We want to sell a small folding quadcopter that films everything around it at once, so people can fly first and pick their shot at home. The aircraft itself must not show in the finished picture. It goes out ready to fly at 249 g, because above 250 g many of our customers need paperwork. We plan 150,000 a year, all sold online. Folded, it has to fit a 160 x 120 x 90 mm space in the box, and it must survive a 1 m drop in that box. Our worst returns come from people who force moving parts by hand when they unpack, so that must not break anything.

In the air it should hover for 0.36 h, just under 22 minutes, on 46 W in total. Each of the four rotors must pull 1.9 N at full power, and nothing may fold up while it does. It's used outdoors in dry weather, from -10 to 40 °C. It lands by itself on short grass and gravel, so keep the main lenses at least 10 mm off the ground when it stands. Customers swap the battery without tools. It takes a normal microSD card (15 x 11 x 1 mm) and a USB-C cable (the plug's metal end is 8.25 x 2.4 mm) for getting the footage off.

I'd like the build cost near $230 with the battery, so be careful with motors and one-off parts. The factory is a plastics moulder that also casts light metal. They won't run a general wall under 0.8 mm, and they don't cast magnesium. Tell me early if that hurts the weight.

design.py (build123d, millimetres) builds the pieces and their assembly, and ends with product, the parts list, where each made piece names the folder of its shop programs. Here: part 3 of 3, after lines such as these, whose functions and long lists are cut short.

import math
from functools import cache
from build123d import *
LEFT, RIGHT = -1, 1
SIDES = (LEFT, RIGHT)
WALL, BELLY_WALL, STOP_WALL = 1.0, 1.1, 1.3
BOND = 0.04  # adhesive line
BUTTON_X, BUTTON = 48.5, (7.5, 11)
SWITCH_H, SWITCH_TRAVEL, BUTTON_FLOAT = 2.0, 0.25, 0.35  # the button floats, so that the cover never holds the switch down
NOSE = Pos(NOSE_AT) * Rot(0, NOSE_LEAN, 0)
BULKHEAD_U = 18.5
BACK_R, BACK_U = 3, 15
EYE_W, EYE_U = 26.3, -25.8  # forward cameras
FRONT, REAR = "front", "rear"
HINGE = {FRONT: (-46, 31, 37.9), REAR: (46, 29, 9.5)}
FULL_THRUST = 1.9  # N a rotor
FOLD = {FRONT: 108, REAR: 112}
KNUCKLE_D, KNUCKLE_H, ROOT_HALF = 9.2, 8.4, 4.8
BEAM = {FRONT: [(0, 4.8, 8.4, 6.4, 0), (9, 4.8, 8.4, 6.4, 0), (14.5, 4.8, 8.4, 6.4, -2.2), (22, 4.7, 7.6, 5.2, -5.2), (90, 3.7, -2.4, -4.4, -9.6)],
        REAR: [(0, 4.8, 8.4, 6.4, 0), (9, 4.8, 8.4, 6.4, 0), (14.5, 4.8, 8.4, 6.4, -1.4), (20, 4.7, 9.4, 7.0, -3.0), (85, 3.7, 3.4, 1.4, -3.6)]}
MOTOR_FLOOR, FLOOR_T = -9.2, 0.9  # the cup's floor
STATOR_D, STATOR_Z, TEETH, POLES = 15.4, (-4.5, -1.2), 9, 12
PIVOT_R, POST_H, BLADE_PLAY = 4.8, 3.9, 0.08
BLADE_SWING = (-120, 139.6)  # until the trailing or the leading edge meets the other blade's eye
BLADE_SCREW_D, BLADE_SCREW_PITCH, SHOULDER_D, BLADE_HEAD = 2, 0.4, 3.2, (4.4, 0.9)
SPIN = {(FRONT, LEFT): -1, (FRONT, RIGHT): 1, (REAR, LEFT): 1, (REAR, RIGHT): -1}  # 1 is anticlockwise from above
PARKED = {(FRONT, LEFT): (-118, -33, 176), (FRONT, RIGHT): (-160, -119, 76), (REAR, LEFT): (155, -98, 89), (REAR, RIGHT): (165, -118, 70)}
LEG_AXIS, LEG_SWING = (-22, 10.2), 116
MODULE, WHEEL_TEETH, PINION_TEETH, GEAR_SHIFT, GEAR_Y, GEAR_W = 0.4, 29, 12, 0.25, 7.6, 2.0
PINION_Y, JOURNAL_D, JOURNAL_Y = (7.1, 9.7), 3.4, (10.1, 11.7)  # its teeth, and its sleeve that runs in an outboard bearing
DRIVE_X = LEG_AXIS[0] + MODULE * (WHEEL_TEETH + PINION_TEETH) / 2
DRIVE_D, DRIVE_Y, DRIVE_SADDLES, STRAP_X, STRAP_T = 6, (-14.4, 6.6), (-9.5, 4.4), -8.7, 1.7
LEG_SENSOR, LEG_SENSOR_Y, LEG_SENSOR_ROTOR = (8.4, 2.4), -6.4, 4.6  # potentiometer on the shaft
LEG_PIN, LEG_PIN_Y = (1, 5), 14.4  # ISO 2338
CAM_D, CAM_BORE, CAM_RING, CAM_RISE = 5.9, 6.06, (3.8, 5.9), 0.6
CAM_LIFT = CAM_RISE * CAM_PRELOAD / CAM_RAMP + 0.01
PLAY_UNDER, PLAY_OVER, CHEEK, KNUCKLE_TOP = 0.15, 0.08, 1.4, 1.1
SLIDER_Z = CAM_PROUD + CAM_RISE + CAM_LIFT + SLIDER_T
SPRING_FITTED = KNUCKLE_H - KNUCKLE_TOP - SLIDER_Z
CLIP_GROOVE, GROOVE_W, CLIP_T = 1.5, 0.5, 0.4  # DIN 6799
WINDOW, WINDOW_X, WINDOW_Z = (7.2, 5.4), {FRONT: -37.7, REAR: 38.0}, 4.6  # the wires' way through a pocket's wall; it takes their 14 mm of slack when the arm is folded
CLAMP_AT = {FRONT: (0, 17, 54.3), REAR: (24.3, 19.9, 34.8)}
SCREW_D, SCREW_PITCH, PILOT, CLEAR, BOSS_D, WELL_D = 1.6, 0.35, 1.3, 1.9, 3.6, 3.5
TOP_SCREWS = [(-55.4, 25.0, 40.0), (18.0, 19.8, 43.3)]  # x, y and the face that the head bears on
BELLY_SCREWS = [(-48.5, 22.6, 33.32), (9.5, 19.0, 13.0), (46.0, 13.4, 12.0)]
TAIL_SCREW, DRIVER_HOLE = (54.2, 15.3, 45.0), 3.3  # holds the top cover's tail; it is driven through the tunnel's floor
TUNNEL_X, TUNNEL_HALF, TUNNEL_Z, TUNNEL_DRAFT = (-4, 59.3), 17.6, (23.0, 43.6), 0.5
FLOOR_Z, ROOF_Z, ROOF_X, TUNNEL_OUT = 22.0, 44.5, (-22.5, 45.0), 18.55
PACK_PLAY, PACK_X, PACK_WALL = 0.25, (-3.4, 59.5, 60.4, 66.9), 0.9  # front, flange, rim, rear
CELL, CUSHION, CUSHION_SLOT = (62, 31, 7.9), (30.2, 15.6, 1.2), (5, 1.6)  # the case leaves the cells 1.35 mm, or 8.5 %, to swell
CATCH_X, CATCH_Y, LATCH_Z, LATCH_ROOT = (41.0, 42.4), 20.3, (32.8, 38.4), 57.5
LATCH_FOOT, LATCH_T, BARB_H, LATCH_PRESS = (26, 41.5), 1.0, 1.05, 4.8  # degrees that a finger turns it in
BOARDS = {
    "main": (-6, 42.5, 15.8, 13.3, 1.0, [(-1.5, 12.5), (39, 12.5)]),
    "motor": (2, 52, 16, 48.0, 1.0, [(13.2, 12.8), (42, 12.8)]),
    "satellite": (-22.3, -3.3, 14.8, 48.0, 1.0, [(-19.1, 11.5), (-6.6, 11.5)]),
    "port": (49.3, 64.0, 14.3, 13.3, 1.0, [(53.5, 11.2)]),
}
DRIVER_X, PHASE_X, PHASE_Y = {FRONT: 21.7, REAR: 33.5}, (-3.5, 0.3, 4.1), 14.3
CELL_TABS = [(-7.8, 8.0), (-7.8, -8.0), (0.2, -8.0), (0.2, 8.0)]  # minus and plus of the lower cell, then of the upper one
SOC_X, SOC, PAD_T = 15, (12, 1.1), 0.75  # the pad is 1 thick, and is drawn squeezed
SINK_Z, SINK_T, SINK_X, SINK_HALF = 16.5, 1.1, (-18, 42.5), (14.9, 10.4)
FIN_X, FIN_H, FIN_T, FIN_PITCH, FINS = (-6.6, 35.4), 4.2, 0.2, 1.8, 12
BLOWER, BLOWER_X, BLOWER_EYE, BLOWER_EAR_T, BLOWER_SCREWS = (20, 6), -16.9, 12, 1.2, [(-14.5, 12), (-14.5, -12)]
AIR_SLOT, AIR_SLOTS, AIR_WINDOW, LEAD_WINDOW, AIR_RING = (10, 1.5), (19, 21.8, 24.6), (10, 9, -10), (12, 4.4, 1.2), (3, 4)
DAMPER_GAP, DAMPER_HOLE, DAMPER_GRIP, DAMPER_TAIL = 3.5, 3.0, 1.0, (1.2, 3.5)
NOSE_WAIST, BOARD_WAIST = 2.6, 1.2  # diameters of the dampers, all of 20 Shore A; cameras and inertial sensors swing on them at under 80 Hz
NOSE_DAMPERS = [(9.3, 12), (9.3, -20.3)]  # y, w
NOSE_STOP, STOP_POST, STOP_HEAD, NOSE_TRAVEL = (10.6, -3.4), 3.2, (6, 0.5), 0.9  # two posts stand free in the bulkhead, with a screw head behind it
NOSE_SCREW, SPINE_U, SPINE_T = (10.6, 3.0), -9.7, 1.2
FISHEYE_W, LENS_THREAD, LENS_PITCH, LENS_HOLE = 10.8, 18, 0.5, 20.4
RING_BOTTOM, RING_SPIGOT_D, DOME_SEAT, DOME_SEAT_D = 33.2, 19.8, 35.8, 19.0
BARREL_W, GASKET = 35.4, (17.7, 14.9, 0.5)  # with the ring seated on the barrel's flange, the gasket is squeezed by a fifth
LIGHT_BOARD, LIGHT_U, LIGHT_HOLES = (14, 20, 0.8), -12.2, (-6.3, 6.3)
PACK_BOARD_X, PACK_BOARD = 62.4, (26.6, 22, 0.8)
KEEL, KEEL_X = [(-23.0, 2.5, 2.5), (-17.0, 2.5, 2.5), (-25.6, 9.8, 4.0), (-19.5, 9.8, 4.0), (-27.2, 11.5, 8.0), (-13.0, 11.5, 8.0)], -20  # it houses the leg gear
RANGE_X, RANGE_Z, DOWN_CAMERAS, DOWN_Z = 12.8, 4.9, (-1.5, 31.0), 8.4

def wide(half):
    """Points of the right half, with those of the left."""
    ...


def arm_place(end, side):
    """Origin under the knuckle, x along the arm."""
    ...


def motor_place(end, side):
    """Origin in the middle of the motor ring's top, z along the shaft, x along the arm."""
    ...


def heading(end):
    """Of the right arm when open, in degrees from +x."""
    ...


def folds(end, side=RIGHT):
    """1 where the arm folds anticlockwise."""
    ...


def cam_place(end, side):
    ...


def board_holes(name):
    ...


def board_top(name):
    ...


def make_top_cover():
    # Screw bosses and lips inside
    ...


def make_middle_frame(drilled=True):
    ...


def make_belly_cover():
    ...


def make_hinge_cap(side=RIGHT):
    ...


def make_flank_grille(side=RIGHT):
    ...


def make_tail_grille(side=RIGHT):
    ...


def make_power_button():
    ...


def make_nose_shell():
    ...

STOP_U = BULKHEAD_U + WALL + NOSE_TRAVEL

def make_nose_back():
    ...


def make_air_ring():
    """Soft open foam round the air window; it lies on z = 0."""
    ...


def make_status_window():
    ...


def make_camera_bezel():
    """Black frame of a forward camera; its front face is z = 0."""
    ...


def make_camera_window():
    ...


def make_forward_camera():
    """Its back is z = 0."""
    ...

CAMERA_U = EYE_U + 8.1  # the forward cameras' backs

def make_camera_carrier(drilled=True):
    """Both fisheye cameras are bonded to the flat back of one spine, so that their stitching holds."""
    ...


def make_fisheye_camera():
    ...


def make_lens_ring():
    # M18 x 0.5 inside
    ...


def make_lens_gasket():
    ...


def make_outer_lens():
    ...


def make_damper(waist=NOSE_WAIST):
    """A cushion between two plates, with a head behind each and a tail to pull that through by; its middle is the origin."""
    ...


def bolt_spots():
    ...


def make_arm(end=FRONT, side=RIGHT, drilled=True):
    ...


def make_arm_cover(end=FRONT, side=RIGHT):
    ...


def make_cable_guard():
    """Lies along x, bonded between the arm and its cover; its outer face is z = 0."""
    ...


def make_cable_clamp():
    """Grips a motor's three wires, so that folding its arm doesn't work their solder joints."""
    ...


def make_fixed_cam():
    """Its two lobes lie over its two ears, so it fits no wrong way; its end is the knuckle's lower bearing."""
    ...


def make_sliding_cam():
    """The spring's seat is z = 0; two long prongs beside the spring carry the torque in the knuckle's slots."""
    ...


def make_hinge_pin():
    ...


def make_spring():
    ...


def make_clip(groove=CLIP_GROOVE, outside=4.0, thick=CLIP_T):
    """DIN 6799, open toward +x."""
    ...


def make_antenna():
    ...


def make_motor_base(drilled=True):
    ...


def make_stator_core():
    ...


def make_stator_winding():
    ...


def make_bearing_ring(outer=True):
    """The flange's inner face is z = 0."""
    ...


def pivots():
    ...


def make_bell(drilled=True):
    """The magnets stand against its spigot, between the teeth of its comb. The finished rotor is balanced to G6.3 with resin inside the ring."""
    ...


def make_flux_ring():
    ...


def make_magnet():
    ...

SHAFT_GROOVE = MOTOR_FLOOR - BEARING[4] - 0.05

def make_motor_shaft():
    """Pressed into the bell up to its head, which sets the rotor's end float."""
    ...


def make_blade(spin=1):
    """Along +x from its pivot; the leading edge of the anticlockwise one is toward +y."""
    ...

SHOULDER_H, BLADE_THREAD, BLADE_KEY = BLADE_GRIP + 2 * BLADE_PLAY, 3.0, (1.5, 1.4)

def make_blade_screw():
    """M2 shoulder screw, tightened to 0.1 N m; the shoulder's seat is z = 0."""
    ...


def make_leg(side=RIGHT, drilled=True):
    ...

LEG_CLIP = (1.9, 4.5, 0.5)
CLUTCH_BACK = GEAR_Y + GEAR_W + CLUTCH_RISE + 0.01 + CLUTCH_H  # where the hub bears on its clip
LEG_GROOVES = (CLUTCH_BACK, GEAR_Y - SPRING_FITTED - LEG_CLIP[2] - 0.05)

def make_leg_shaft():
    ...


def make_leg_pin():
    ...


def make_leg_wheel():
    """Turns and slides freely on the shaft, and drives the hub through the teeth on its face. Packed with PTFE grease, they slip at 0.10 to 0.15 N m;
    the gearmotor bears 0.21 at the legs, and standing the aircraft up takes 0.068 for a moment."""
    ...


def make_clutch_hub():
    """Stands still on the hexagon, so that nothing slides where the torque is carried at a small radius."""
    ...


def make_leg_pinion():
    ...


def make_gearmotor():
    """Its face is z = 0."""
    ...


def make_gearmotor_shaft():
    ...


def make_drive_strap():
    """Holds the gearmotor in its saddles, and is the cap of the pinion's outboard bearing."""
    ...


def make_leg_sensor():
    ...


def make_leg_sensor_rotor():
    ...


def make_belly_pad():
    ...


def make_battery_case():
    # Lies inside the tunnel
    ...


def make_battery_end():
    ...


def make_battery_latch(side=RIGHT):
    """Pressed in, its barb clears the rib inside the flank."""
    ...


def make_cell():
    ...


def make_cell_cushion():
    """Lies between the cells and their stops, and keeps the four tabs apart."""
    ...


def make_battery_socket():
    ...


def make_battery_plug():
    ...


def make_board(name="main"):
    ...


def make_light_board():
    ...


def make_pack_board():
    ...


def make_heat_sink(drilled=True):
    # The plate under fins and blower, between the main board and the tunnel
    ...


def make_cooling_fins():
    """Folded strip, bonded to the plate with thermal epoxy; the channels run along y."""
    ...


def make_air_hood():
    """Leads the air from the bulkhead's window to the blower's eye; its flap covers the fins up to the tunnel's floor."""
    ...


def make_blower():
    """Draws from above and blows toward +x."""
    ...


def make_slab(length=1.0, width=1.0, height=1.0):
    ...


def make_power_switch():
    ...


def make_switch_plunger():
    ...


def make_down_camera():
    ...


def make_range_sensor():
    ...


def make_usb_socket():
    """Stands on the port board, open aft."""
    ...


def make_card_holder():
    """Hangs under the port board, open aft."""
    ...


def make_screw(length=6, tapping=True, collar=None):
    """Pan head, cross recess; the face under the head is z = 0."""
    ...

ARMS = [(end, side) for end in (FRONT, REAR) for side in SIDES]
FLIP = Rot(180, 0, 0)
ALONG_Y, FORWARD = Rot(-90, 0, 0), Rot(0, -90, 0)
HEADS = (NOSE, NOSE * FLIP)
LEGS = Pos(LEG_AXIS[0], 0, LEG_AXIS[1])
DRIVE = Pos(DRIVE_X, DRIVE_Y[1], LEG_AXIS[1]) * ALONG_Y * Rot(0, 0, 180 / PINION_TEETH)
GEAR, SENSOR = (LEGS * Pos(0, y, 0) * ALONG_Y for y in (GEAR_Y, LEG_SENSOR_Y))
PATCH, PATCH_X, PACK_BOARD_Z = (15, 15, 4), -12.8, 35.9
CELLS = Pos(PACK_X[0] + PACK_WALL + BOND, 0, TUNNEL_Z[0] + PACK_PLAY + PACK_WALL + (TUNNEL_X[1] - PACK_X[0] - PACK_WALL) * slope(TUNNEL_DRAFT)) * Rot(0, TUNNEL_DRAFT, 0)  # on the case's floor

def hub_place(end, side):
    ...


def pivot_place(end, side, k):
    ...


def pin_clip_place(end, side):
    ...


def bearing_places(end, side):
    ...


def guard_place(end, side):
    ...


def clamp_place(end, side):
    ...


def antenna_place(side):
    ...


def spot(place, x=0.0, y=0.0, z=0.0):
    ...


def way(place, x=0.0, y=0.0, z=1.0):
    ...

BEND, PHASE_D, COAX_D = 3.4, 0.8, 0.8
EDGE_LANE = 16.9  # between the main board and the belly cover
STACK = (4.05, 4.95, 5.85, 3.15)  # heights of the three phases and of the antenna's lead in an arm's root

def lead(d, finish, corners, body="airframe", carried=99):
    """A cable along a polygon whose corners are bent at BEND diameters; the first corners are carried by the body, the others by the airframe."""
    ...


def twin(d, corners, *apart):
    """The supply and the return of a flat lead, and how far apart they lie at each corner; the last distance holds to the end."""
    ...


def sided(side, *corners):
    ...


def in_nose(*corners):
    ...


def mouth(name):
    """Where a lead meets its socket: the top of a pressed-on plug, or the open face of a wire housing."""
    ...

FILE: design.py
def round_the_knuckle(end, side, k):
    """Out of the arm's root, and across the pocket to the window in its wall."""
    arm, fold, z = arm_place(end, side), folds(end, side), STACK[k]
    return [spot(arm, 15, 0, z), spot(arm, 9.2, 0.6 * fold, z), spot(arm, 4.2, 6.6 * fold, z), (WINDOW_X[end], (HINGE[end][1] + 1) * side, HINGE[end][2] + z)]


def phase_lead(end, side, k):
    seat, arm, beside, level = motor_place(end, side), arm_place(end, side), 0.9 * (k - 1), HINGE[end][2] + STACK[k]
    s, *_, seam, _ = BEAM[end][-1]
    pad, window = sorted((DRIVER_X[end] + x * side for x in PHASE_X), reverse=end == REAR)[k], WINDOW_X[end]
    corners = [spot(seat, -5.1, beside, STATOR_Z[0] - 1.3), spot(seat, -8, beside, -7.0), spot(arm, s - 8, beside, seam - 0.6), spot(arm, 24, beside, BEAM[end][3][3] - 2 + 0.9 * k), *round_the_knuckle(end, side, k)]
    x, y, z = CLAMP_AT[end]
    if end == FRONT:
        inside = [(window, 21.2, level), (-30 - 0.4 * k, 21.0, level), (-18 - 0.4 * k, 19.6, z + beside), (-8, y, z + beside), (8, y, z + beside), (pad - 4.4, 15.8, 53 + 0.6 * k)]
    else:
        inside = [(window, 17.2, level), (28.6 + 0.3 * k, 17.2, level), (x + beside, y, 18 + 0.5 * k), (x + beside, y, 53.2 - 0.9 * k), (pad - 2.2, 16.2, 52.6 - 0.6 * k)]
    return corners + sided(side, *inside, (pad, PHASE_Y, board_top("motor") + PHASE_D / 2))


def antenna_lead(side):
    arm, level, window = arm_place(FRONT, side), HINGE[FRONT][2] + STACK[3], WINDOW_X[FRONT]
    x, y, z = plug = mouth(f"{'left' if side == LEFT else 'right'} antenna")
    return [spot(antenna_place(side), 1, 0, 0.8), spot(arm, 26, 0, -1), *round_the_knuckle(FRONT, side, 3),
            *sided(side, (window, 21.2, level), (-30, 20.8, 35), (-18, 20, 21.5), (x - 1.6, 20, 19.8), (x - 1.6, EDGE_LANE, 16.2), (x - 1.6, EDGE_LANE, z), (x - 1.6, 10.4, z)), plug]


def fisheye_lead(side, socket):
    """From under a camera, through the bulkhead with slack for the dampers, over the hood and round the main board's edge."""
    y, w = 2.2 * side - 0.6, LEAD_WINDOW[2]
    return [*in_nose((5, y, FISHEYE_W * side), (5, y, w), (30, y, w)), *sided(side, (-9.6, EDGE_LANE, 28), (-9.6, EDGE_LANE, 10.5), (2, 12.6, 10.5), (11, 9.4, 10.5)), mouth(socket)]


def down_the_flank(socket):
    """Between the battery tunnel and the flank, clear of the driver's way to the top cover's screw, to a socket under the main board's edge."""
    x, y, z = mouth(socket)
    return [*sided(math.copysign(1, y), (10.2, 20.2, 41), (x, 19.5, 27), (x, EDGE_LANE + 0.8, z)), (x, y, z)]


def service_loop(start, out, back, reach, socket):
    """A flex of the belly cover lies in a loop toward the left, so that the cover can stand open along that edge while it is plugged in."""
    x, y, z = mouth(socket)
    return [start, (out, start[1], start[2]), (out, -reach, 8.5), (back, -reach, 8.5), (back, y - 4.4, 8.5), (x, y, z)]


def leg_lead(start, lane):
    """Along the belly's left side, so that it too lets the cover stand open."""
    x, y, z = mouth("leg drive")
    x += 1.6 * (lane + 7.85)
    return [*start, (8, lane, 9.4), (24, lane, 9.4), (x, lane, z), (x, y, z)]


if __name__ == "__main__":
    blades = {spin: make_blade(spin) for spin in (1, -1)}
    spring, clip, leg_clip, magnet = make_spring(), make_clip(), make_clip(*LEG_CLIP), make_magnet()
    short, medium, long, motor_screw = make_screw(5), make_screw(6), make_screw(8), make_screw(3, False)

    def copies(piece, places):
        return [place * piece for place in places]

    seats, hubs, knuckles = ([place(*arm) for arm in ARMS] for place in (motor_place, hub_place, arm_place))
    blade_places = {spin: [pivot_place(*arm, k) * Pos(0, 0, BLADE_PLAY) for arm in ARMS if SPIN[arm] == spin for k in (0, 1)] for spin in blades}
    level = {name: Pos(0, 0, sizes[3]) for name, sizes in BOARDS.items()}
    eyes = [head * Pos(EYE_U, 0, EYE_W) * FORWARD for head in HEADS]
    assembly = Compound(children=[
        Pos() * make_middle_frame(),  # Middle frame-1
        Pos() * make_top_cover(),  # Top cover-1
        Pos() * make_belly_cover(),  # Belly cover-1
        Pos() * make_hinge_cap(LEFT),  # Left hinge cap-1
        Pos() * make_hinge_cap(RIGHT),  # Right hinge cap-1
        Pos() * make_flank_grille(LEFT),  # Left flank grille-1
        Pos() * make_flank_grille(RIGHT),  # Right flank grille-1
        Pos() * make_tail_grille(LEFT),  # Left tail grille-1
        Pos() * make_tail_grille(RIGHT),  # Right tail grille-1
        Pos() * make_power_button(),  # Power button-1
        Pos(KEEL_X, 0, 1) * make_belly_pad(),  # Belly pad-1
        *copies(medium, [Pos(at) * FLIP for at in wide(TOP_SCREWS + BELLY_SCREWS)]),  # Shell screw
        *copies(medium, [NOSE * Pos(SPINE_U + SPINE_T + WALL, y, w) * Rot(0, 90, 0) for _, y, w in wide([(0, *NOSE_SCREW)])]),  # Shell screw
        NOSE * make_nose_shell(),  # Nose shell-1
        NOSE * make_nose_back(),  # Nose back-1
        NOSE * make_status_window(),  # Status window-1
        NOSE * make_camera_carrier(),  # Camera carrier-1
        *copies(make_fisheye_camera(), HEADS),  # Fisheye camera
        *copies(make_lens_ring(), HEADS),  # Lens ring
        *copies(make_lens_gasket(), [head * Pos(0, 0, BARREL_W) for head in HEADS]),  # Lens gasket
        *copies(make_outer_lens(), HEADS),  # Outer lens
        *copies(make_forward_camera(), [head * Pos(CAMERA_U - BOND, 0, EYE_W) * FORWARD for head in HEADS]),  # Forward camera
        *copies(make_camera_bezel(), eyes),  # Camera bezel
        *copies(make_camera_window(), eyes),  # Camera window
        NOSE * Pos(LIGHT_U + LIGHT_BOARD[2], 0, 0) * FORWARD * make_light_board(),  # Light board-1
        *copies(make_damper(NOSE_WAIST), [NOSE * Pos(BACK_U + DAMPER_GAP / 2, y * side, w) * FORWARD for y, w in NOSE_DAMPERS for side in SIDES]),  # Nose damper
        *copies(make_screw(5, True, STOP_HEAD), [NOSE * Pos(STOP_U, NOSE_STOP[0] * side, NOSE_STOP[1]) * Rot(0, 90, 0) for side in SIDES]),  # Nose stop screw
        NOSE * Pos(BULKHEAD_U, 0, AIR_WINDOW[2]) * FORWARD * make_air_ring(),  # Air ring-1
        *copies(make_damper(BOARD_WAIST), [Pos(*at, ROOF_Z + DAMPER_GAP / 2) for at in board_holes("satellite")]),  # Board damper
        knuckles[0] * make_arm(FRONT, LEFT),  # Front left arm-1
        knuckles[1] * make_arm(FRONT, RIGHT),  # Front right arm-1
        knuckles[2] * make_arm(REAR, LEFT),  # Rear left arm-1
        knuckles[3] * make_arm(REAR, RIGHT),  # Rear right arm-1
        knuckles[0] * make_arm_cover(FRONT, LEFT),  # Front left arm cover-1
        knuckles[1] * make_arm_cover(FRONT, RIGHT),  # Front right arm cover-1
        knuckles[2] * make_arm_cover(REAR, LEFT),  # Rear left arm cover-1
        knuckles[3] * make_arm_cover(REAR, RIGHT),  # Rear right arm cover-1
        *copies(make_cable_guard(), [guard_place(*arm) for arm in ARMS]),  # Cable guard
        *copies(make_cable_clamp(), [clamp_place(*arm) for arm in ARMS]),  # Cable clamp
        *copies(make_antenna(), [antenna_place(side) for side in SIDES]),  # Radio antenna
        *copies(make_fixed_cam(), [cam_place(*arm) for arm in ARMS]),  # Fixed cam
        *copies(make_sliding_cam(), [knuckle * Pos(0, 0, SLIDER_Z) * FLIP for knuckle in knuckles]),  # Sliding cam
        *copies(spring, [knuckle * Pos(0, 0, SLIDER_Z) for knuckle in knuckles]),  # Detent spring
        *copies(make_hinge_pin(), [cam_place(*arm) for arm in ARMS]),  # Hinge pin
        *copies(clip, [pin_clip_place(*arm) for arm in ARMS]),  # Clip
        *copies(make_motor_base(), seats),  # Motor base
        *copies(make_stator_core(), seats),  # Motor stator
        *copies(make_stator_winding(), seats),  # Motor winding
        *copies(make_bearing_ring(True), [place for arm in ARMS for place in bearing_places(*arm)]),  # Bearing outer ring
        *copies(make_bearing_ring(False), [place for arm in ARMS for place in bearing_places(*arm)]),  # Bearing inner ring
        *copies(motor_screw, [seat * Pos(*at, MOTOR_FLOOR - FLOOR_T) * FLIP for seat in seats for at in bolt_spots()]),  # Motor screw with thread lock
        *copies(motor_screw, [NOSE * Pos(LIGHT_U, 0, w) * FORWARD for w in LIGHT_HOLES]),  # Motor screw with thread lock
        *copies(make_bell(), hubs),  # Motor bell
        *copies(make_flux_ring(), hubs),  # Rotor ring
        *copies(magnet, [hub * Rot(0, 0, 360 * k / POLES) for hub in hubs for k in range(POLES)]),  # Rotor magnet
        *copies(make_motor_shaft(), hubs),  # Motor shaft
        *copies(clip, [seat * Pos(0, 0, SHAFT_GROOVE - CLIP_T) for seat in seats]),  # Clip
        *copies(blades[-1], blade_places[-1]),  # Clockwise blade
        *copies(blades[1], blade_places[1]),  # Anticlockwise blade
        *copies(make_blade_screw(), [pivot_place(*arm, k) for arm in ARMS for k in (0, 1)]),  # Blade screw with thread lock
        LEGS * make_leg(LEFT),  # Left landing leg-1
        LEGS * make_leg(RIGHT),  # Right landing leg-1
        LEGS * Rot(0, 90, 0) * make_leg_shaft(),  # Leg shaft-1
        *copies(make_leg_pin(), [LEGS * Pos(0, LEG_PIN_Y * side, -LEG_PIN[1] / 2) for side in SIDES]),  # Leg pin
        GEAR * make_leg_wheel(),  # Leg gear-1
        LEGS * Pos(0, CLUTCH_BACK, 0) * Rot(90, 0, 0) * make_clutch_hub(),  # Clutch hub-1
        GEAR * Pos(0, 0, -SPRING_FITTED) * spring,  # Detent spring-5
        SENSOR * make_leg_sensor(),  # Leg sensor-1
        SENSOR * make_leg_sensor_rotor(),  # Leg sensor rotor-1
        *copies(leg_clip, [LEGS * Pos(0, y, 0) * ALONG_Y for y in (LEG_GROOVES[0], LEG_GROOVES[1] + 0.05)]),  # Leg shaft clip
        DRIVE * make_gearmotor(),  # Leg gearmotor-1
        DRIVE * make_gearmotor_shaft(),  # Leg gearmotor output-1
        DRIVE * Pos(0, 0, PINION_Y[0] - DRIVE_Y[1]) * make_leg_pinion(),  # Leg pinion-1
        Pos() * make_drive_strap(),  # Drive strap-1
        level["main"] * make_board("main"),  # Main board-1
        level["motor"] * make_board("motor"),  # Motor controller board-1
        level["satellite"] * make_board("satellite"),  # Satellite board-1
        level["port"] * make_board("port"),  # Port board-1
        Pos() * make_usb_socket(),  # USB socket-1
        Pos() * make_card_holder(),  # Card holder-1
        *copies(long, [level["main"] * Pos(at) * FLIP for at in board_holes("main")]),  # Main board screw
        *copies(short, [Pos(*at, board_top(name)) for name in ("motor", "port") for at in board_holes(name)]),  # Board screw
        *copies(short, [Pos(STRAP_X, y, LEG_AXIS[1] + DRIVE_D / 2 + STRAP_T) for y in DRIVE_SADDLES]),  # Board screw

        *copies(short, [Pos(at) * FLIP for at in wide([TAIL_SCREW])]),  # Board screw
        Pos(SOC_X, 0, board_top("main")) * make_slab(SOC[0], *SOC),  # Image processor-1
        Pos(SOC_X, 0, board_top("main") + SOC[1]) * make_slab(SOC[0] - 1, SOC[0] - 1, PAD_T),  # Thermal pad-1
        Pos() * make_heat_sink(),  # Heat sink-1
        Pos(BLOWER_X, 0, SINK_Z + SINK_T) * make_blower(),  # Blower-1
        *copies(motor_screw, [Pos(*at, SINK_Z + SINK_T + BLOWER_EAR_T) for at in BLOWER_SCREWS]),  # Motor screw with thread lock
        Pos(FIN_X[0], (FINS - 1) * FIN_PITCH / 2, SINK_Z + SINK_T + BOND) * Rot(0, 0, -90) * make_cooling_fins(),  # Cooling fins-1
        Pos() * make_air_hood(),  # Air hood-1
        Pos(PATCH_X, 0, board_top("satellite")) * make_slab(*PATCH),  # Patch antenna-1
        Pos(BUTTON_X, 0, board_top("motor")) * make_power_switch(),  # Power switch-1
        Pos(BUTTON_X, 0, board_top("motor")) * make_switch_plunger(),  # Switch plunger-1
        Pos() * make_battery_plug(),  # Battery plug-1
        *copies(make_down_camera(), [Pos(x, 0, DOWN_Z) for x in DOWN_CAMERAS]),  # Downward camera
        Pos(RANGE_X, 0, RANGE_Z) * make_range_sensor(),  # Range sensor-1
        Pos() * make_battery_case(),  # Battery case-1
        Pos() * make_battery_end(),  # Battery end-1
        Pos() * make_battery_latch(LEFT),  # Left battery latch-1
        Pos() * make_battery_latch(RIGHT),  # Right battery latch-1
        *copies(make_cell(), [CELLS * Pos(0, 0, BOND + k * (CELL[2] + BOND)) for k in (0, 1)]),  # Battery cell
        CELLS * Pos(CELL[0] + CUSHION[2], 0, CELL[2] + 1.5 * BOND) * FORWARD * make_cell_cushion(),  # Cell cushion-1
        Pos(PACK_BOARD_X + PACK_BOARD[2], 0, PACK_BOARD_Z) * FORWARD * make_pack_board(),  # Protection board-1
        Pos() * make_battery_socket(),  # Battery socket-1
    ])

    WHITE, BLACK, GREY = "#f1f1ee plastic", "#131315 plastic", "#45464d plastic"
    NAMES = [f"{end} {'left' if side == LEFT else 'right'}" for end, side in ARMS]
    UP, DOWN, AFT, AHEAD = [0, 0, 1], [0, 0, -1], [1, 0, 0], [-1, 0, 0]

    def made(material, finish, *names, **more):
        return {name: {"folder": name.lower().replace(" ", "_"), "material": material, "finish": finish, **more} for name in names}

    def unit(name, grams, finish, material=None, **more):
        return {"bought": name, "grams": grams, "finish": finish, **({"material": material} if material else {}), **more}

    def thread(male, d, pitch, start, end):
        return {"male": male, "d": d, "pitch": pitch, "from": list(start), "to": list(end)}

    def numbered(piece, first, count):
        return [f"{piece}-{first + k}" for k in range(count)]

    def put(what, come=None, travel=30, **more):
        return {"put": [what] if isinstance(what, str) else what, **({"from": come, "travel": travel} if come else {}), **more}

    def opposite(direction):
        return [-v for v in direction]

    STATOR, BEARINGS = "wound stator 1503, 9 slots, 2300 KV, for a 7.2 V 20 W brushless motor", "flanged ball bearing MF52ZZ 2x5x2.5"
    SWITCH = "tactile switch 3 x 2.6, 50 mA, 3.4 N, with return spring"
    GEARMOTOR = "6 mm metal planetary gear motor 3 V 0.5 W, 711:1, 26 rpm, 0.032 N m rated, 0.088 N m peak"
    POTENTIOMETER = "hollow-shaft potentiometer 8.4 x 8.4 x 2.4, 10 kOhm, 320 degrees, for a 2.5 hexagon, with lead"
    pieces = {
        **made("PA6-GF30", WHITE, "Middle frame"),
        **made("PC-ABS", WHITE, "Top cover", "Belly cover", "Left hinge cap", "Right hinge cap", "Power button", "Nose shell"),
        **made("PC-ABS", BLACK, "Left flank grille", "Right flank grille", "Left tail grille", "Right tail grille", "Nose back", "Camera bezel", "Cable guard", "Air hood"),
        **made("PC-ABS V0", BLACK, "Battery case", "Battery end", "Left battery latch", "Right battery latch"),
        **made("PC", "#cfd2d4 plastic", "Status window"),
        **made("PA6-GF30", WHITE, *(f"{name.capitalize()} arm{part}" for name in NAMES for part in ("", " cover")), "Left landing leg", "Right landing leg"),
        **made("PA6-GF30", GREY, "Clockwise blade", "Anticlockwise blade"),
        **made("PA6-GF30", BLACK, "Drive strap"),
        **made("silicone", "#2a2a2c rubber", "Nose damper", "Board damper", "Lens gasket"),
        **made("rubber", "black rubber", "Cable clamp"),
        **made("foam", "#2a2a2c foam", "Air ring", "Cell cushion"),
        **made("aluminium 1050-H14", "aluminium", "Cooling fins"),
        **made("aluminium A380", "aluminium", "Camera carrier", threads=[thread(False, SCREW_D, SCREW_PITCH, (LIGHT_U + LIGHT_BOARD[2], 0, w), (SPINE_U + SPINE_T, 0, w)) for w in LIGHT_HOLES]),
        **made("aluminium A380", "aluminium", "Heat sink", "Motor base"),
        **made("aluminium A380", "black paint", "Motor bell", threads=[thread(False, BLADE_SCREW_D, BLADE_SCREW_PITCH, (*at, POST_H), (*at, 0.1)) for at in pivots()]),
        **made("aluminium 6061-T6", "black anodised aluminium", "Lens ring", threads=[thread(False, LENS_THREAD, LENS_PITCH, (0, 0, RING_BOTTOM), (0, 0, DOME_SEAT))]),
        **made("mild steel S235", "nickel", "Rotor ring"),
        **made("stainless steel 420", "stainless steel", "Fixed cam", "Sliding cam", "Motor shaft", "Leg gear", "Leg pinion", "Clutch hub"),
        **made("stainless steel 304", "stainless steel", "Hinge pin"),
        **made("stainless steel 303", "stainless steel", "Leg shaft"),
        **made("bolt steel 23MnB4", "blackened steel", "Blade screw with thread lock", threads=[thread(True, BLADE_SCREW_D, BLADE_SCREW_PITCH, (0, 0, -BLADE_SCREW_PITCH), (0, 0, -BLADE_THREAD))]),
        **made("spring steel", "steel", "Detent spring"),
        **made("FR4", "#17301f plastic", "Main board", "Motor controller board", "Satellite board", "Port board", "Light board", "Protection board"),
        "Shell screw": {"bought": "TAPPING 1.6x6"},
        "Board screw": {"bought": "TAPPING 1.6x5"},
        "Main board screw": {"bought": "TAPPING 1.6x8"},
        "Motor screw with thread lock": {"bought": "ISO7045 M1.6x3"},
        "Nose stop screw": unit("collar head tapping screw 1.6 x 5, collar 6", 0.18, "zinc steel", "bolt steel 23MnB4", threads=[thread(True, SCREW_D, -0.64, (0, 0, 0), (0, 0, -5))]),
        "Clip": {"bought": "DIN6799 1.5"},
        "Leg shaft clip": {"bought": "DIN6799 1.9"},
        "Leg pin": {"bought": "ISO2338 1x5"},
        "Belly pad": {"bought": "FOOT 5x1"},
        "Motor stator": unit(STATOR, 1.9, "steel", "electrical steel M270-35A"),
        "Motor winding": unit(STATOR, 1.1, "copper", "copper"),
        "Rotor magnet": unit("arc magnet N52SH 0.8 x 4 x 3.2", 0.08, "nickel"),
        "Bearing outer ring": unit(BEARINGS, 0.17, "steel", "bearing steel 100Cr6"),
        "Bearing inner ring": unit(BEARINGS, 0.07, "steel", "bearing steel 100Cr6"),
        "Fisheye camera": unit("fisheye camera module, 1/1.28 inch sensor, 200 degrees, 1.2 W", 8.5, "#0c0c10 plastic", threads=[thread(True, LENS_THREAD, LENS_PITCH, (0, 0, RING_BOTTOM), (0, 0, BARREL_W))]),
        "Outer lens": unit("coated glass dome 19 mm", 0.9, "clear", "glass"),
        "Forward camera": unit("obstacle camera module 8 x 8, 0.15 W", 0.6, "#20242a plastic"),
        "Camera window": unit("cover glass 11.8 x 10.4 x 0.5", 0.13, "clear", "glass"),
        "Downward camera": unit("vision camera module 6.8 x 6.8, 0.1 W", 0.3, "#101012 plastic"),
        "Range sensor": unit("infrared time-of-flight range module with window, 3.3 V 0.1 W", 0.5, "#201014 plastic"),
        "Radio antenna": unit("strip antenna 2.4 and 5.8 GHz, 30 x 2.6, with coaxial lead", 0.3, "black plastic"),
        "Patch antenna": unit("ceramic GNSS patch antenna 15 x 15 x 4", 3.2, "#d9c9a8 plastic"),
        "Image processor": unit("image processor with stacked memory, BGA 12 x 12, 4 W", 0.5, "black plastic"),
        "Thermal pad": unit("thermal pad 11 x 11 x 1, 6 W/mK", 0.2, "#8fa0b8 rubber", "silicone"),
        "Blower": unit("blower fan 20 x 20 x 6, 3.3 V 0.4 W, 17 L/min", 2.4, "black plastic"),
        "Power switch": unit(SWITCH, 0.03, "steel"),
        "Switch plunger": unit(SWITCH, 0.01, "black plastic"),
        "Leg sensor": unit(POTENTIOMETER, 0.25, "black plastic"),
        "Leg sensor rotor": unit(POTENTIOMETER, 0.04, "white plastic"),
        "Leg gearmotor": unit(GEARMOTOR, 2.0, "steel"),
        "Leg gearmotor output": unit(GEARMOTOR, 0.15, "steel"),
        "Battery plug": unit("blade battery plug, 12 ways, 2 mm pitch, 7 A a blade", 0.9, "black plastic"),
        "Battery socket": unit("blade battery socket, 12 ways, 2 mm pitch, 7 A a blade", 1.3, "black plastic"),
        "USB socket": unit("USB-C socket 8.94 x 7.3 x 3.16, centre 1.8 above the board", 0.5, "steel"),
        "Card holder": unit("microSD card holder 14.1 x 14 x 1.6, push-pull", 0.4, "steel"),
        "Battery cell": unit("lithium-ion pouch cell 3.58 V 2.36 Ah 8.45 Wh, 62 x 31 x 7.9", 27.5, "aluminium"),
    }

    PACK = ["Battery case-1", "Battery end-1", "Left battery latch-1", "Right battery latch-1", "Battery cell-1", "Battery cell-2", "Cell cushion-1", "Protection board-1", "Battery socket-1"]
    bodies = {
        "airframe": ["Middle frame-1"],
        "battery": PACK,
        "legs": ["Leg shaft-1", "Left landing leg-1", "Right landing leg-1", "Leg gear-1", "Clutch hub-1", "Detent spring-5", "Leg shaft clip-1", "Leg shaft clip-2", "Leg pin-1", "Leg pin-2", "Leg sensor rotor-1"],
        "leg drive": ["Leg gearmotor output-1", "Leg pinion-1"],
        "power button": ["Power button-1"],
        "switch": ["Switch plunger-1"],
    }
    joins = [
        # Hinge caps and cells lie on adhesive tape, and the thermal pad holds by its own tack
        *([f"{hand} {piece}-1", holder, "glue"] for hand in ("Left", "Right") for piece, holder in (("hinge cap", "Middle frame-1"), ("flank grille", "Middle frame-1"), ("tail grille", "Top cover-1"))),
        *([copy, "Leg shaft-1", "press"] for copy in ("Left landing leg-1", "Right landing leg-1", "Leg pin-1", "Leg pin-2", "Leg sensor rotor-1")),
        *([f"{hand} battery latch-1", "Battery case-1", "weld"] for hand in ("Left", "Right")),
        *([f"{a}-{k}", b.format(k), "glue"] for k in (1, 2) for a, b in (("Fisheye camera", "Camera carrier-1"), ("Forward camera", "Camera carrier-1"), ("Outer lens", "Lens ring-{}"),
          ("Camera bezel", "Nose shell-1"), ("Camera window", "Camera bezel-{}"), ("Downward camera", "Belly cover-1"), ("Battery cell", "Cell cushion-1"))),
        ["Battery cell-1", "Battery case-1", "glue"], ["Battery cell-2", "Battery cell-1", "glue"],
        # A damper's heads are pulled through their holes by its tails
        *([f"{damper}-{k}", holder, "snap"] for k in range(1, 5) for damper, carried in (("Nose damper", "Nose back-1"), ("Board damper", "Satellite board-1")) for holder in ("Middle frame-1", carried)),
        ["Status window-1", "Nose shell-1", "glue"], ["Belly pad-1", "Belly cover-1", "glue"], ["Range sensor-1", "Belly cover-1", "glue"],
        ["Air ring-1", "Middle frame-1", "glue"], ["Air hood-1", "Blower-1", "glue"], ["Cooling fins-1", "Heat sink-1", "glue"], ["Thermal pad-1", "Heat sink-1", "glue"],
        ["Image processor-1", "Main board-1", "solder"], ["Patch antenna-1", "Satellite board-1", "solder"], ["Power switch-1", "Motor controller board-1", "solder"],
        ["Battery plug-1", "Motor controller board-1", "solder"], ["Battery socket-1", "Protection board-1", "solder"],
        ["USB socket-1", "Port board-1", "solder"], ["Card holder-1", "Port board-1", "solder"],
        ["Battery end-1", "Battery case-1", "weld"], ["Protection board-1", "Battery end-1", "glue"],
        ["Leg pinion-1", "Leg gearmotor output-1", "glue"], ["Leg gearmotor-1", "Belly cover-1", "glue"], ["Leg sensor-1", "Belly cover-1", "glue"],
    ]
    joints = [
        # The legs swing in flight, and on the ground they stand the nose up themselves
        {"name": "legs", "type": "hinge", "on": "airframe", "moves": "legs", "at": spot(LEGS), "axis": [0, 1, 0], "range": [0, LEG_SWING], "lifted": True},
        {"name": "leg drive", "type": "hinge", "on": "airframe", "moves": "leg drive", "at": spot(DRIVE), "axis": [0, 1, 0]},
        # The switch's spring carries the button; only its float toward the cover is free
        *({"name": name, "type": "slide", "on": "airframe", "moves": name, "at": [BUTTON_X, 0, board_top("motor") + z], "axis": DOWN, "range": [-free, SWITCH_TRAVEL], "holds_by": held}
          for name, z, free, held in (("power button", 6, BUTTON_FLOAT, "hand"), ("switch", 1, 0, ["Switch plunger-1", "Power switch-1"]))),
        {"name": "battery", "type": "slide", "on": "airframe", "moves": "battery", "at": [PACK_X[1], 0, sum(TUNNEL_Z) / 2], "axis": AFT, "range": [0, 66], "comes_out": True,
         "after": {"left latch": LATCH_PRESS, "right latch": LATCH_PRESS}, "holds_by": ["Left battery latch-1", "Middle frame-1"]},
    ]
    limbs = [{"name": f"{hand.lower()} latch", "of": f"{hand} battery latch-1", "box": [[30, min(15 * side, 30 * side), 20], [LATCH_ROOT - 0.5, max(15 * side, 30 * side), 50]],
              "at": [LATCH_ROOT - 0.5, 20.3 * side, sum(LATCH_Z) / 2], "axis": [0, 0, side], "range": [0, LATCH_PRESS]} for hand, side in (("Left", LEFT), ("Right", RIGHT))]
    drives = [{"joint": "legs", "by": ["Leg gearmotor-1", "Leg gearmotor output-1"], "rated": 0.07, "peak": 0.1, "speed": 64}]  # the clutch sets the peak
    stops = [{"joint": "legs", "at": LEG_SWING, "between": ["Left landing leg-1", "Belly cover-1"]}]
    springs = [{"copy": "Detent spring-5", "from": ["legs", spot(GEAR, z=-SPRING_FITTED)], "to": ["legs", spot(GEAR)]}]
    nearest = lambda degrees: round((degrees + 180) % 360 - 180)
    spread = {f"{name} blade {k + 1}": nearest(PARKED[arm][0] + 180 * k - PARKED[arm][1 + k]) for name, arm in zip(NAMES, ARMS) for k in (0, 1)}
    followers = [{"joint": "switch", "between": ["Switch plunger-1", "Power button-1"], "toward": -1}]
    arm_steps, blade_steps, fitted = [], [], {1: 0, -1: 0}
    for n, (name, (end, side), seat, knuckle) in enumerate(zip(NAMES, ARMS, seats, knuckles), 1):
        arm, cover, slider, shaft_way = f"{name.capitalize()} arm-1", f"{name.capitalize()} arm cover-1", f"Sliding cam-{n}", way(seat)
        magnets, screws = numbered("Rotor magnet", POLES * (n - 1) + 1, POLES), numbered("Motor screw with thread lock", 3 * n - 2, 3)
        outer, inner, pivot_screws = (numbered(piece, 2 * n - 1, 2) for piece in ("Bearing outer ring", "Bearing inner ring", "Blade screw with thread lock"))
        spin, antenna = SPIN[end, side], [f"Radio antenna-{n}"] * (end == FRONT)
        pair = numbered("Anticlockwise blade" if spin == 1 else "Clockwise blade", fitted[spin] + 1, 2)
        fitted[spin] += 2
        bodies[f"{name} arm"] = [arm, cover, f"Cable guard-{n}", f"Detent spring-{n}", f"Motor base-{n}", f"Motor stator-{n}", f"Motor winding-{n}", *outer, *screws, *antenna]
        bodies[f"{name} detent"] = [slider]
        bodies[f"{name} rotor"] = [f"Motor bell-{n}", f"Rotor ring-{n}", f"Motor shaft-{n}", f"Clip-{n + 4}", *magnets, *inner, *pivot_screws]
        # Stator and rotor ring are bonded on a centring mandrel. The bearings' inner rings are a push fit between the bell's hub and the clip
        joins += [[cover, arm, "weld"], [f"Cable guard-{n}", arm, "glue"], [f"Cable guard-{n}", cover, "glue"], [f"Fixed cam-{n}", "Middle frame-1", "press"],
                  [f"Cable clamp-{n}", "Middle frame-1", "glue"], [f"Motor stator-{n}", f"Motor base-{n}", "glue"],
                  [f"Rotor ring-{n}", f"Motor bell-{n}", "glue"], [f"Motor shaft-{n}", f"Motor bell-{n}", "press"], *([a, arm, "glue"] for a in antenna),
                  *([m, f"Rotor ring-{n}", "glue"] for m in magnets), *([ring, f"Motor base-{n}", "press"] for ring in outer), *([ring, f"Motor shaft-{n}", "press"] for ring in inner)]
        # To fold an arm, its blades are first laid along it
        tidy = {f"{name} rotor": nearest((heading(end) * side - PARKED[end, side][0]) * spin), **{f"{name} blade {k}": spread[f"{name} blade {k}"] for k in (1, 2)}}
        joints += [
            {"name": f"{name} fold", "type": "hinge", "on": "airframe", "moves": f"{name} arm", "at": spot(knuckle, z=KNUCKLE_H / 2), "axis": [0, 0, folds(end, side)], "range": [0, FOLD[end]],
             "after": tidy, "holds_by": [slider, f"Fixed cam-{n}"]},
            {"name": f"{name} detent", "type": "slide", "on": f"{name} arm", "moves": f"{name} detent", "at": spot(knuckle, z=SLIDER_Z), "axis": UP, "range": [-CAM_LIFT, CAM_RISE - CAM_LIFT + 0.05]},
            {"name": f"{name} rotor", "type": "hinge", "on": f"{name} arm", "moves": f"{name} rotor", "at": spot(seat, z=STATOR_Z[0]), "axis": way(seat, z=spin)},
        ]
        for k, blade in enumerate(pair):
            bodies[f"{name} blade {k + 1}"] = [blade]
            joints.append({"name": f"{name} blade {k + 1}", "type": "hinge", "on": f"{name} rotor", "moves": f"{name} blade {k + 1}", "at": spot(pivot_place(end, side, k), z=1), "axis": shaft_way,
                           "range": sorted(spread[f"{name} blade {k + 1}"] + spin * limit for limit in BLADE_SWING), "after": {f"{name} blade {2 - k}": spread[f"{name} blade {2 - k}"]}, "holds_by": "load"})
        followers.append({"joint": f"{name} detent", "between": [slider, f"Fixed cam-{n}"], "toward": -1})
        springs.append({"copy": f"Detent spring-{n}", "from": [f"{name} detent", spot(knuckle, z=SLIDER_Z)], "to": [f"{name} arm", spot(knuckle, z=KNUCKLE_H - KNUCKLE_TOP)]})
        stops += [{"joint": f"{name} fold", "at": angle, "between": [arm, "Middle frame-1"]} for angle in (0, FOLD[end])]
        drives.append({"joint": f"{name} rotor", "by": [f"Motor stator-{n}", f"Rotor ring-{n}"], "rated": 0.014, "peak": 0.03, "speed": 72000})
        # The arms go in with the frame on its back, so that spring and sliding cam lie in their grease
        arm_steps += [
            {"group": f"{name} bell", "steps": [put(f"Motor bell-{n}"), put(f"Motor shaft-{n}", shaft_way), put(f"Rotor ring-{n}", opposite(shaft_way)), put(magnets, opposite(shaft_way))]},
            {"group": f"{name} motor", "steps": [put(f"Motor base-{n}"), put([outer[0], inner[0]], shaft_way), put([outer[1], inner[1]], opposite(shaft_way)),
                                                 put([f"Motor stator-{n}", f"Motor winding-{n}"], shaft_way), put(f"@{name} bell", shaft_way), put(f"Clip-{n + 4}", way(seat, -1, 0, 0))]},
            {"group": f"{name} arm", "steps": [put(arm), put(f"@{name} motor", shaft_way), put(screws, opposite(shaft_way)), put([f"Cable guard-{n}", *antenna], UP), put(cover, UP),
                                               put(f"Detent spring-{n}", DOWN), put(slider, DOWN)]},
            put(f"@{name} arm", way(knuckle, 1, 0, 0), 40), put(f"Fixed cam-{n}", DOWN, 45), put(f"Hinge pin-{n}", DOWN, 60), put(f"Clip-{n}", path=[[0, 3.2 * side, 0], [0, 0, 45]]),
        ]
        blade_steps += [put(pair, shaft_way), put(pivot_screws, shaft_way)]

    nose_aft, nose_up = way(NOSE, 1, 0, 0), way(NOSE)
    # The wires of motors and antennas go through window and clamp with their arm, and the nose's leads through the bulkhead with the nose. Those of the motor controller and the satellite board
    # are plugged in before the top cover goes on; all on the main board are plugged in from below, the belly's own last. These steps aren't listed
    order = [
        put("Middle frame-1"),
        *(put(f"{hand} flank grille-1", path=[[0, -1.2 * side, 0], [0, 0, 40]]) for hand, side in (("Left", LEFT), ("Right", RIGHT))),
        *arm_steps,
        put(numbered("Cable clamp", 1, 4), UP),
        put("Left hinge cap-1", path=[[0, 0, 1.3], [0, -30, 0]]), put("Right hinge cap-1", path=[[0, 0, 1.3], [0, 30, 0]]),
        {"group": "cameras", "steps": [put("Camera carrier-1"), put(numbered("Forward camera", 1, 2), opposite(nose_aft)), put("Light board-1", opposite(nose_aft)),
                                       put(numbered("Motor screw with thread lock", 13, 2), opposite(nose_aft)), put(numbered("Fisheye camera", 1, 2), nose_aft)]},
        *({"group": f"lens guard {k}", "steps": [put(f"Lens ring-{k}"), put(f"Outer lens-{k}", way(head))]} for k, head in enumerate(HEADS, 1)),
        {"group": "nose back", "steps": [put("Nose back-1"), put(numbered("Nose damper", 1, 4), nose_aft)]},
        {"group": "nose", "steps": [put("Nose shell-1"), put("Status window-1", nose_aft, 50), put(numbered("Camera bezel", 1, 2), opposite(nose_aft)), put(numbered("Camera window", 1, 2), opposite(nose_aft)),
                                    put("@cameras", nose_aft, 50), put("@nose back", nose_aft, 50), put(numbered("Shell screw", 11, 2), nose_aft, 40),
                                    put("Lens gasket-1", nose_up), put("@lens guard 1", nose_up), put("Lens gasket-2", opposite(nose_up)), put("@lens guard 2", opposite(nose_up))]},
        # The nose goes on while the frame is empty: its dampers' tails are pulled from inside, and the stop screws are driven through the battery's tunnel
        put("Air ring-1", opposite(nose_aft), 70), put("@nose", opposite(nose_aft), 70), put(numbered("Nose stop screw", 1, 2), nose_aft, 95),
        {"group": "cooler", "steps": [put("Heat sink-1"), put("Cooling fins-1", UP), put("Blower-1", UP), put(numbered("Motor screw with thread lock", 15, 2), UP), put("Air hood-1", UP), put("Thermal pad-1", DOWN)]},
        {"group": "main board", "steps": [put("Main board-1"), put("Image processor-1", UP)]},
        put("@cooler", DOWN, 40), put("@main board", DOWN, 40), put(numbered("Main board screw", 1, 4), DOWN, 40),
        {"group": "motor controller", "steps": [put("Motor controller board-1"), put(["Power switch-1", "Switch plunger-1"], UP), put("Battery plug-1", DOWN)]},
        put("@motor controller", UP), put(numbered("Board screw", 1, 4), UP),
        {"group": "satellite receiver", "steps": [put("Satellite board-1"), put("Patch antenna-1", UP)]},
        put(numbered("Board damper", 1, 4), UP), put("@satellite receiver", UP),
        {"group": "top", "steps": [put("Top cover-1"), put(["Left tail grille-1", "Right tail grille-1", "Power button-1"], DOWN)]},
        put("@top", UP, 50), put([*numbered("Shell screw", 1, 4), *numbered("Board screw", 9, 2)], DOWN, 55),
        {"group": "leg shaft", "steps": [put("Leg shaft-1"), put("Leg shaft clip-2", AHEAD), put("Detent spring-5", [0, 1, 0]), put("Leg gear-1", [0, 1, 0]), put("Clutch hub-1", [0, 1, 0]), put("Leg shaft clip-1", AHEAD),
                                         put(["Leg sensor-1", "Leg sensor rotor-1"], [0, -1, 0])]},
        {"group": "leg drive", "steps": [put(["Leg gearmotor-1", "Leg gearmotor output-1"]), put("Leg pinion-1", [0, 1, 0])]},
        {"group": "port", "steps": [put("Port board-1"), put("USB socket-1", UP), put("Card holder-1", DOWN)]},
        {"group": "belly", "steps": [put("Belly cover-1"), put("Belly pad-1", DOWN), put([*numbered("Downward camera", 1, 2), "Range sensor-1"], UP, 40), put("@port", path=[[-2.6, 0, 0], [0, 0, 30]]), put(numbered("Board screw", 5, 2), UP),
                                     put("@leg drive", UP, 40), put("Drive strap-1", UP), put(numbered("Board screw", 7, 2), UP),
                                     put("@leg shaft", path=[[-0.85, 0, 0.25], [0, 0, 40]]), put("Left landing leg-1", [0, -1, 0]), put("Right landing leg-1", [0, 1, 0]),
                                     put(numbered("Leg pin", 1, 2), UP)]},
        put("@belly", DOWN, 50), put(numbered("Shell screw", 5, 6), DOWN, 45),
        *blade_steps,
        {"group": "battery end", "steps": [put("Protection board-1"), put("Battery socket-1", AHEAD), put("Battery end-1", AFT)]},
        {"group": "cells", "steps": [put("Battery cell-1"), put("Battery cell-2", UP), put("Cell cushion-1", AFT)]},
        {"group": "battery", "steps": [put("Battery case-1"), put("@cells", AFT, 70), put("Left battery latch-1", [0, -1, 0]), put("Right battery latch-1", [0, 1, 0]), put("@battery end", AFT)]},
        put("@battery", AFT, 75),
    ]

    # Rails. Battery: two cells in series, 7.2 V; 6.4 A in hover, 19 A at full thrust and 30 A for a moment. It runs through the protection board (monitor, thermistor, 30 A fuse),
    # five blades a pole of the plug (35 A) and the load switch on the motor controller board, and from there by a plugged pair of wires (1.8 A) to the main board.
    # The main board's converters give 0.9 V, 2.8 A, 1.1 V, 0.7 A and 1.8 V, 0.2 A to the image processor, and 3.3 V, 2.1 A to those last two and all else.
    # The pack is charged out of the aircraft, in a hub, and the USB-C socket carries only data
    # Stop: the power button works the load switch without any firmware. Held for 0.7 s it switches on; held for 2 s it cuts all drives.
    # Rotor motors: a bridge and a sensorless controller each on the motor controller board, 1.7 A in hover, 4.4 A at full thrust and 7.2 A for a moment,
    # by three 26 AWG PTFE wires through arm and hinge. They have no brake or encoder. An eight-way link brings their commands, and takes back the button and the pack's gauge.
    # Leg gearmotor and the potentiometer on the legs' shaft: bridge and input on the main board, one five-way plug, which fits no other socket. Blower: transistor on the main board, two-way plug.
    # Fisheye cameras: a micro-coaxial bundle each to the main board. Forward cameras: a flex each to the light board, which has the cameras' gyroscope and one bundle to the main board.
    # Downward cameras and range sensor: one flex with three branches. Port board: a flex. Antennas: a coaxial lead each to the radio on the main board.
    # Satellite receiver, compass, barometer and the flight's inertial sensor: six-way lead to the main board.
    WIRE, FLEX = "black rubber", "#8a5a1c plastic"
    cables = [
        *(lead(PHASE_D, WIRE, phase_lead(*arm, k), f"{name} arm", 6) for name, arm in zip(NAMES, ARMS) for k in range(3)),
        *(lead(COAX_D, "grey rubber", antenna_lead(side), f"{name} arm", 4) for name, side in zip(NAMES, SIDES)),
        *twin(0.8, [mouth("main feed"), (5.4, 20.2, 49.9), (4.8, 20.2, 36), (4.1, 20.1, 20.2), (4.1, 17.3, 17), (4.1, 17.3, 12.4), mouth("feed")], (1.2, 0, 0), (1.2, 0, 0), (0, 1.4, 0), (-1.2, 0, 0)),
        *twin(0.5, [mouth("main link"), (10.2, 20.2, 49.9), *down_the_flank("motor link")], (0.8, 0, 0)),
        *twin(0.5, [mouth("satellite"), (-12.85, -19.8, 49.9), (-2, -19.8, 47), *down_the_flank("sensor bus")], (0.8, 0, 0), (0.6, 0, 0.6), (0.4, 0, 0.6), (0.6, 0, 0.4), (0.8, 0, 0)),
        *(lead(1.1, WIRE, fisheye_lead(side, socket)) for side, socket in ((RIGHT, "upper fisheye"), (LEFT, "lower fisheye"))),
        *twin(0.5, [mouth("nose flex"), *in_nose((-13.2, -9.6, -4.5), (-4, -9.6, -4.5), (-4, 4.2, 1.2), (26, 4.2, 1.2)), (-12.4, EDGE_LANE, 30), (-12.4, EDGE_LANE - 0.4, 9), (3, 8, 9), mouth("nose")],
              *[(0, 0, 0.7)] * 5, (0.6, 0, 0.5)),
        lead(0.3, FLEX, [*in_nose((-19.2, 3, EYE_W - 4), (-19.2, 3, 20.4), (-13.6, 3.7, 20.4), (-13.6, 3.7, 9)), mouth("upper eye")]),
        lead(0.3, FLEX, [*in_nose((-19.2, 0, 4 - EYE_W), (-19.2, 0, -20.6), (-9.3, 0, -19.2), (-9.3, 0, -15.6), (-13.4, 3.7, -10.8)), mouth("lower eye")]),
        *twin(0.5, [(-8, -BLOWER[0] / 2, 20.8), (-8, -13.2, 20.8), (-2, -17.2, 20.8), (4.1, -17.2, 20.8), (4.1, -17.2, 12.4), mouth("blower")], (0.8, 0, 0), (0.6, 0, 0.4), (0, 0, 0.7), (0.6, 0, 0.6), (0.8, 0, 0)),
        *twin(0.5, leg_lead([(DRIVE_X, DRIVE_Y[0], LEG_AXIS[1]), (DRIVE_X, -17, LEG_AXIS[1]), (-8.6, -17, 8.9)], -8.6), (2, 0, 0), (1, 0.7, 0), *[(0, 0.7, 0)] * 3, (0.7, 0.7, 0), (0.8, 0, 0)),
        *twin(0.5, leg_lead([(-18.6, LEG_SENSOR_Y, 13.8), (-18.6, -13.2, 14), (-9.6, -13.2, 14), (-4.6, -12.6, 9.4)], -7.2), (-0.7, 0, 0), (-0.7, -0.7, 0), *[(0, -0.7, 0)] * 4, (-0.7, -0.7, 0), (-0.8, 0, 0)),
        *(lead(0.3, FLEX, service_loop(*way_in, "belly sensors")) for way_in in (((DOWN_CAMERAS[0] + 3.4, 0, 9.2), 4, 24.2, 12.4), ((RANGE_X - 3.8, 3, 7.2), 7.4, 23, 11), ((DOWN_CAMERAS[1] + 3.4, 2, 9.4), 36.4, 25.4, 12.4))),
        lead(0.3, FLEX, [mouth("port flex"), (48.7, 0, 15.2), *service_loop((48.7, 0, 9.6), 42, 38.6, 11.6, "port")]),
        *(lead(1.5, "nickel", [(PACK_X[0] + PACK_WALL + CELL[0], y, PACK_BOARD_Z + z), (PACK_BOARD_X, y, PACK_BOARD_Z + z)], "battery") for z, y in CELL_TABS),
    ]
    rotors = lambda degrees: {f"{name} rotor": degrees for name in NAMES}
    product = {
        "name": "Antigravity A1 folding 360-degree camera quadcopter drone",
        "yearly": 150000,
        "pieces": pieces,
        "bodies": bodies,
        "joins": joins,
        "joints": joints,
        "stops": stops,
        "limbs": limbs,
        "followers": followers,
        "couples": [{"follows": "leg drive", "drive": "legs", "ratio": -WHEEL_TEETH / PINION_TEETH, "between": ["Leg pinion-1", "Leg gear-1"]}],
        "springs": springs,
        "drives": drives,
        "balances": True,
        "cables": cables,
        "order": order,
        "show": [
            {"move": {"power button": SWITCH_TRAVEL}, "seconds": 0.3},
            {"move": {"power button": 0, "legs": LEG_SWING}, "light": True, "seconds": 1.3},
            {"move": {**rotors(360), **spread}, "seconds": 0.8},
            {"move": {**rotors(1800), "legs": 0}, "seconds": 1.3, "steady": True},
            {"move": rotors(3240), "seconds": 1.2, "steady": True},
            {"move": {**rotors(3960), "legs": LEG_SWING}, "seconds": 1.3},
        ],
        "spec": {"grams": 249, "volts": 7.16, "watts": 46, "run_hours": 0.36, "celsius": [-10, 40], "use": "outdoor",
                 "loads": [{"on": f"Motor bell-{n}", "newtons": FULL_THRUST, "way": way(seat)} for n, seat in enumerate(seats, 1)]},
    }
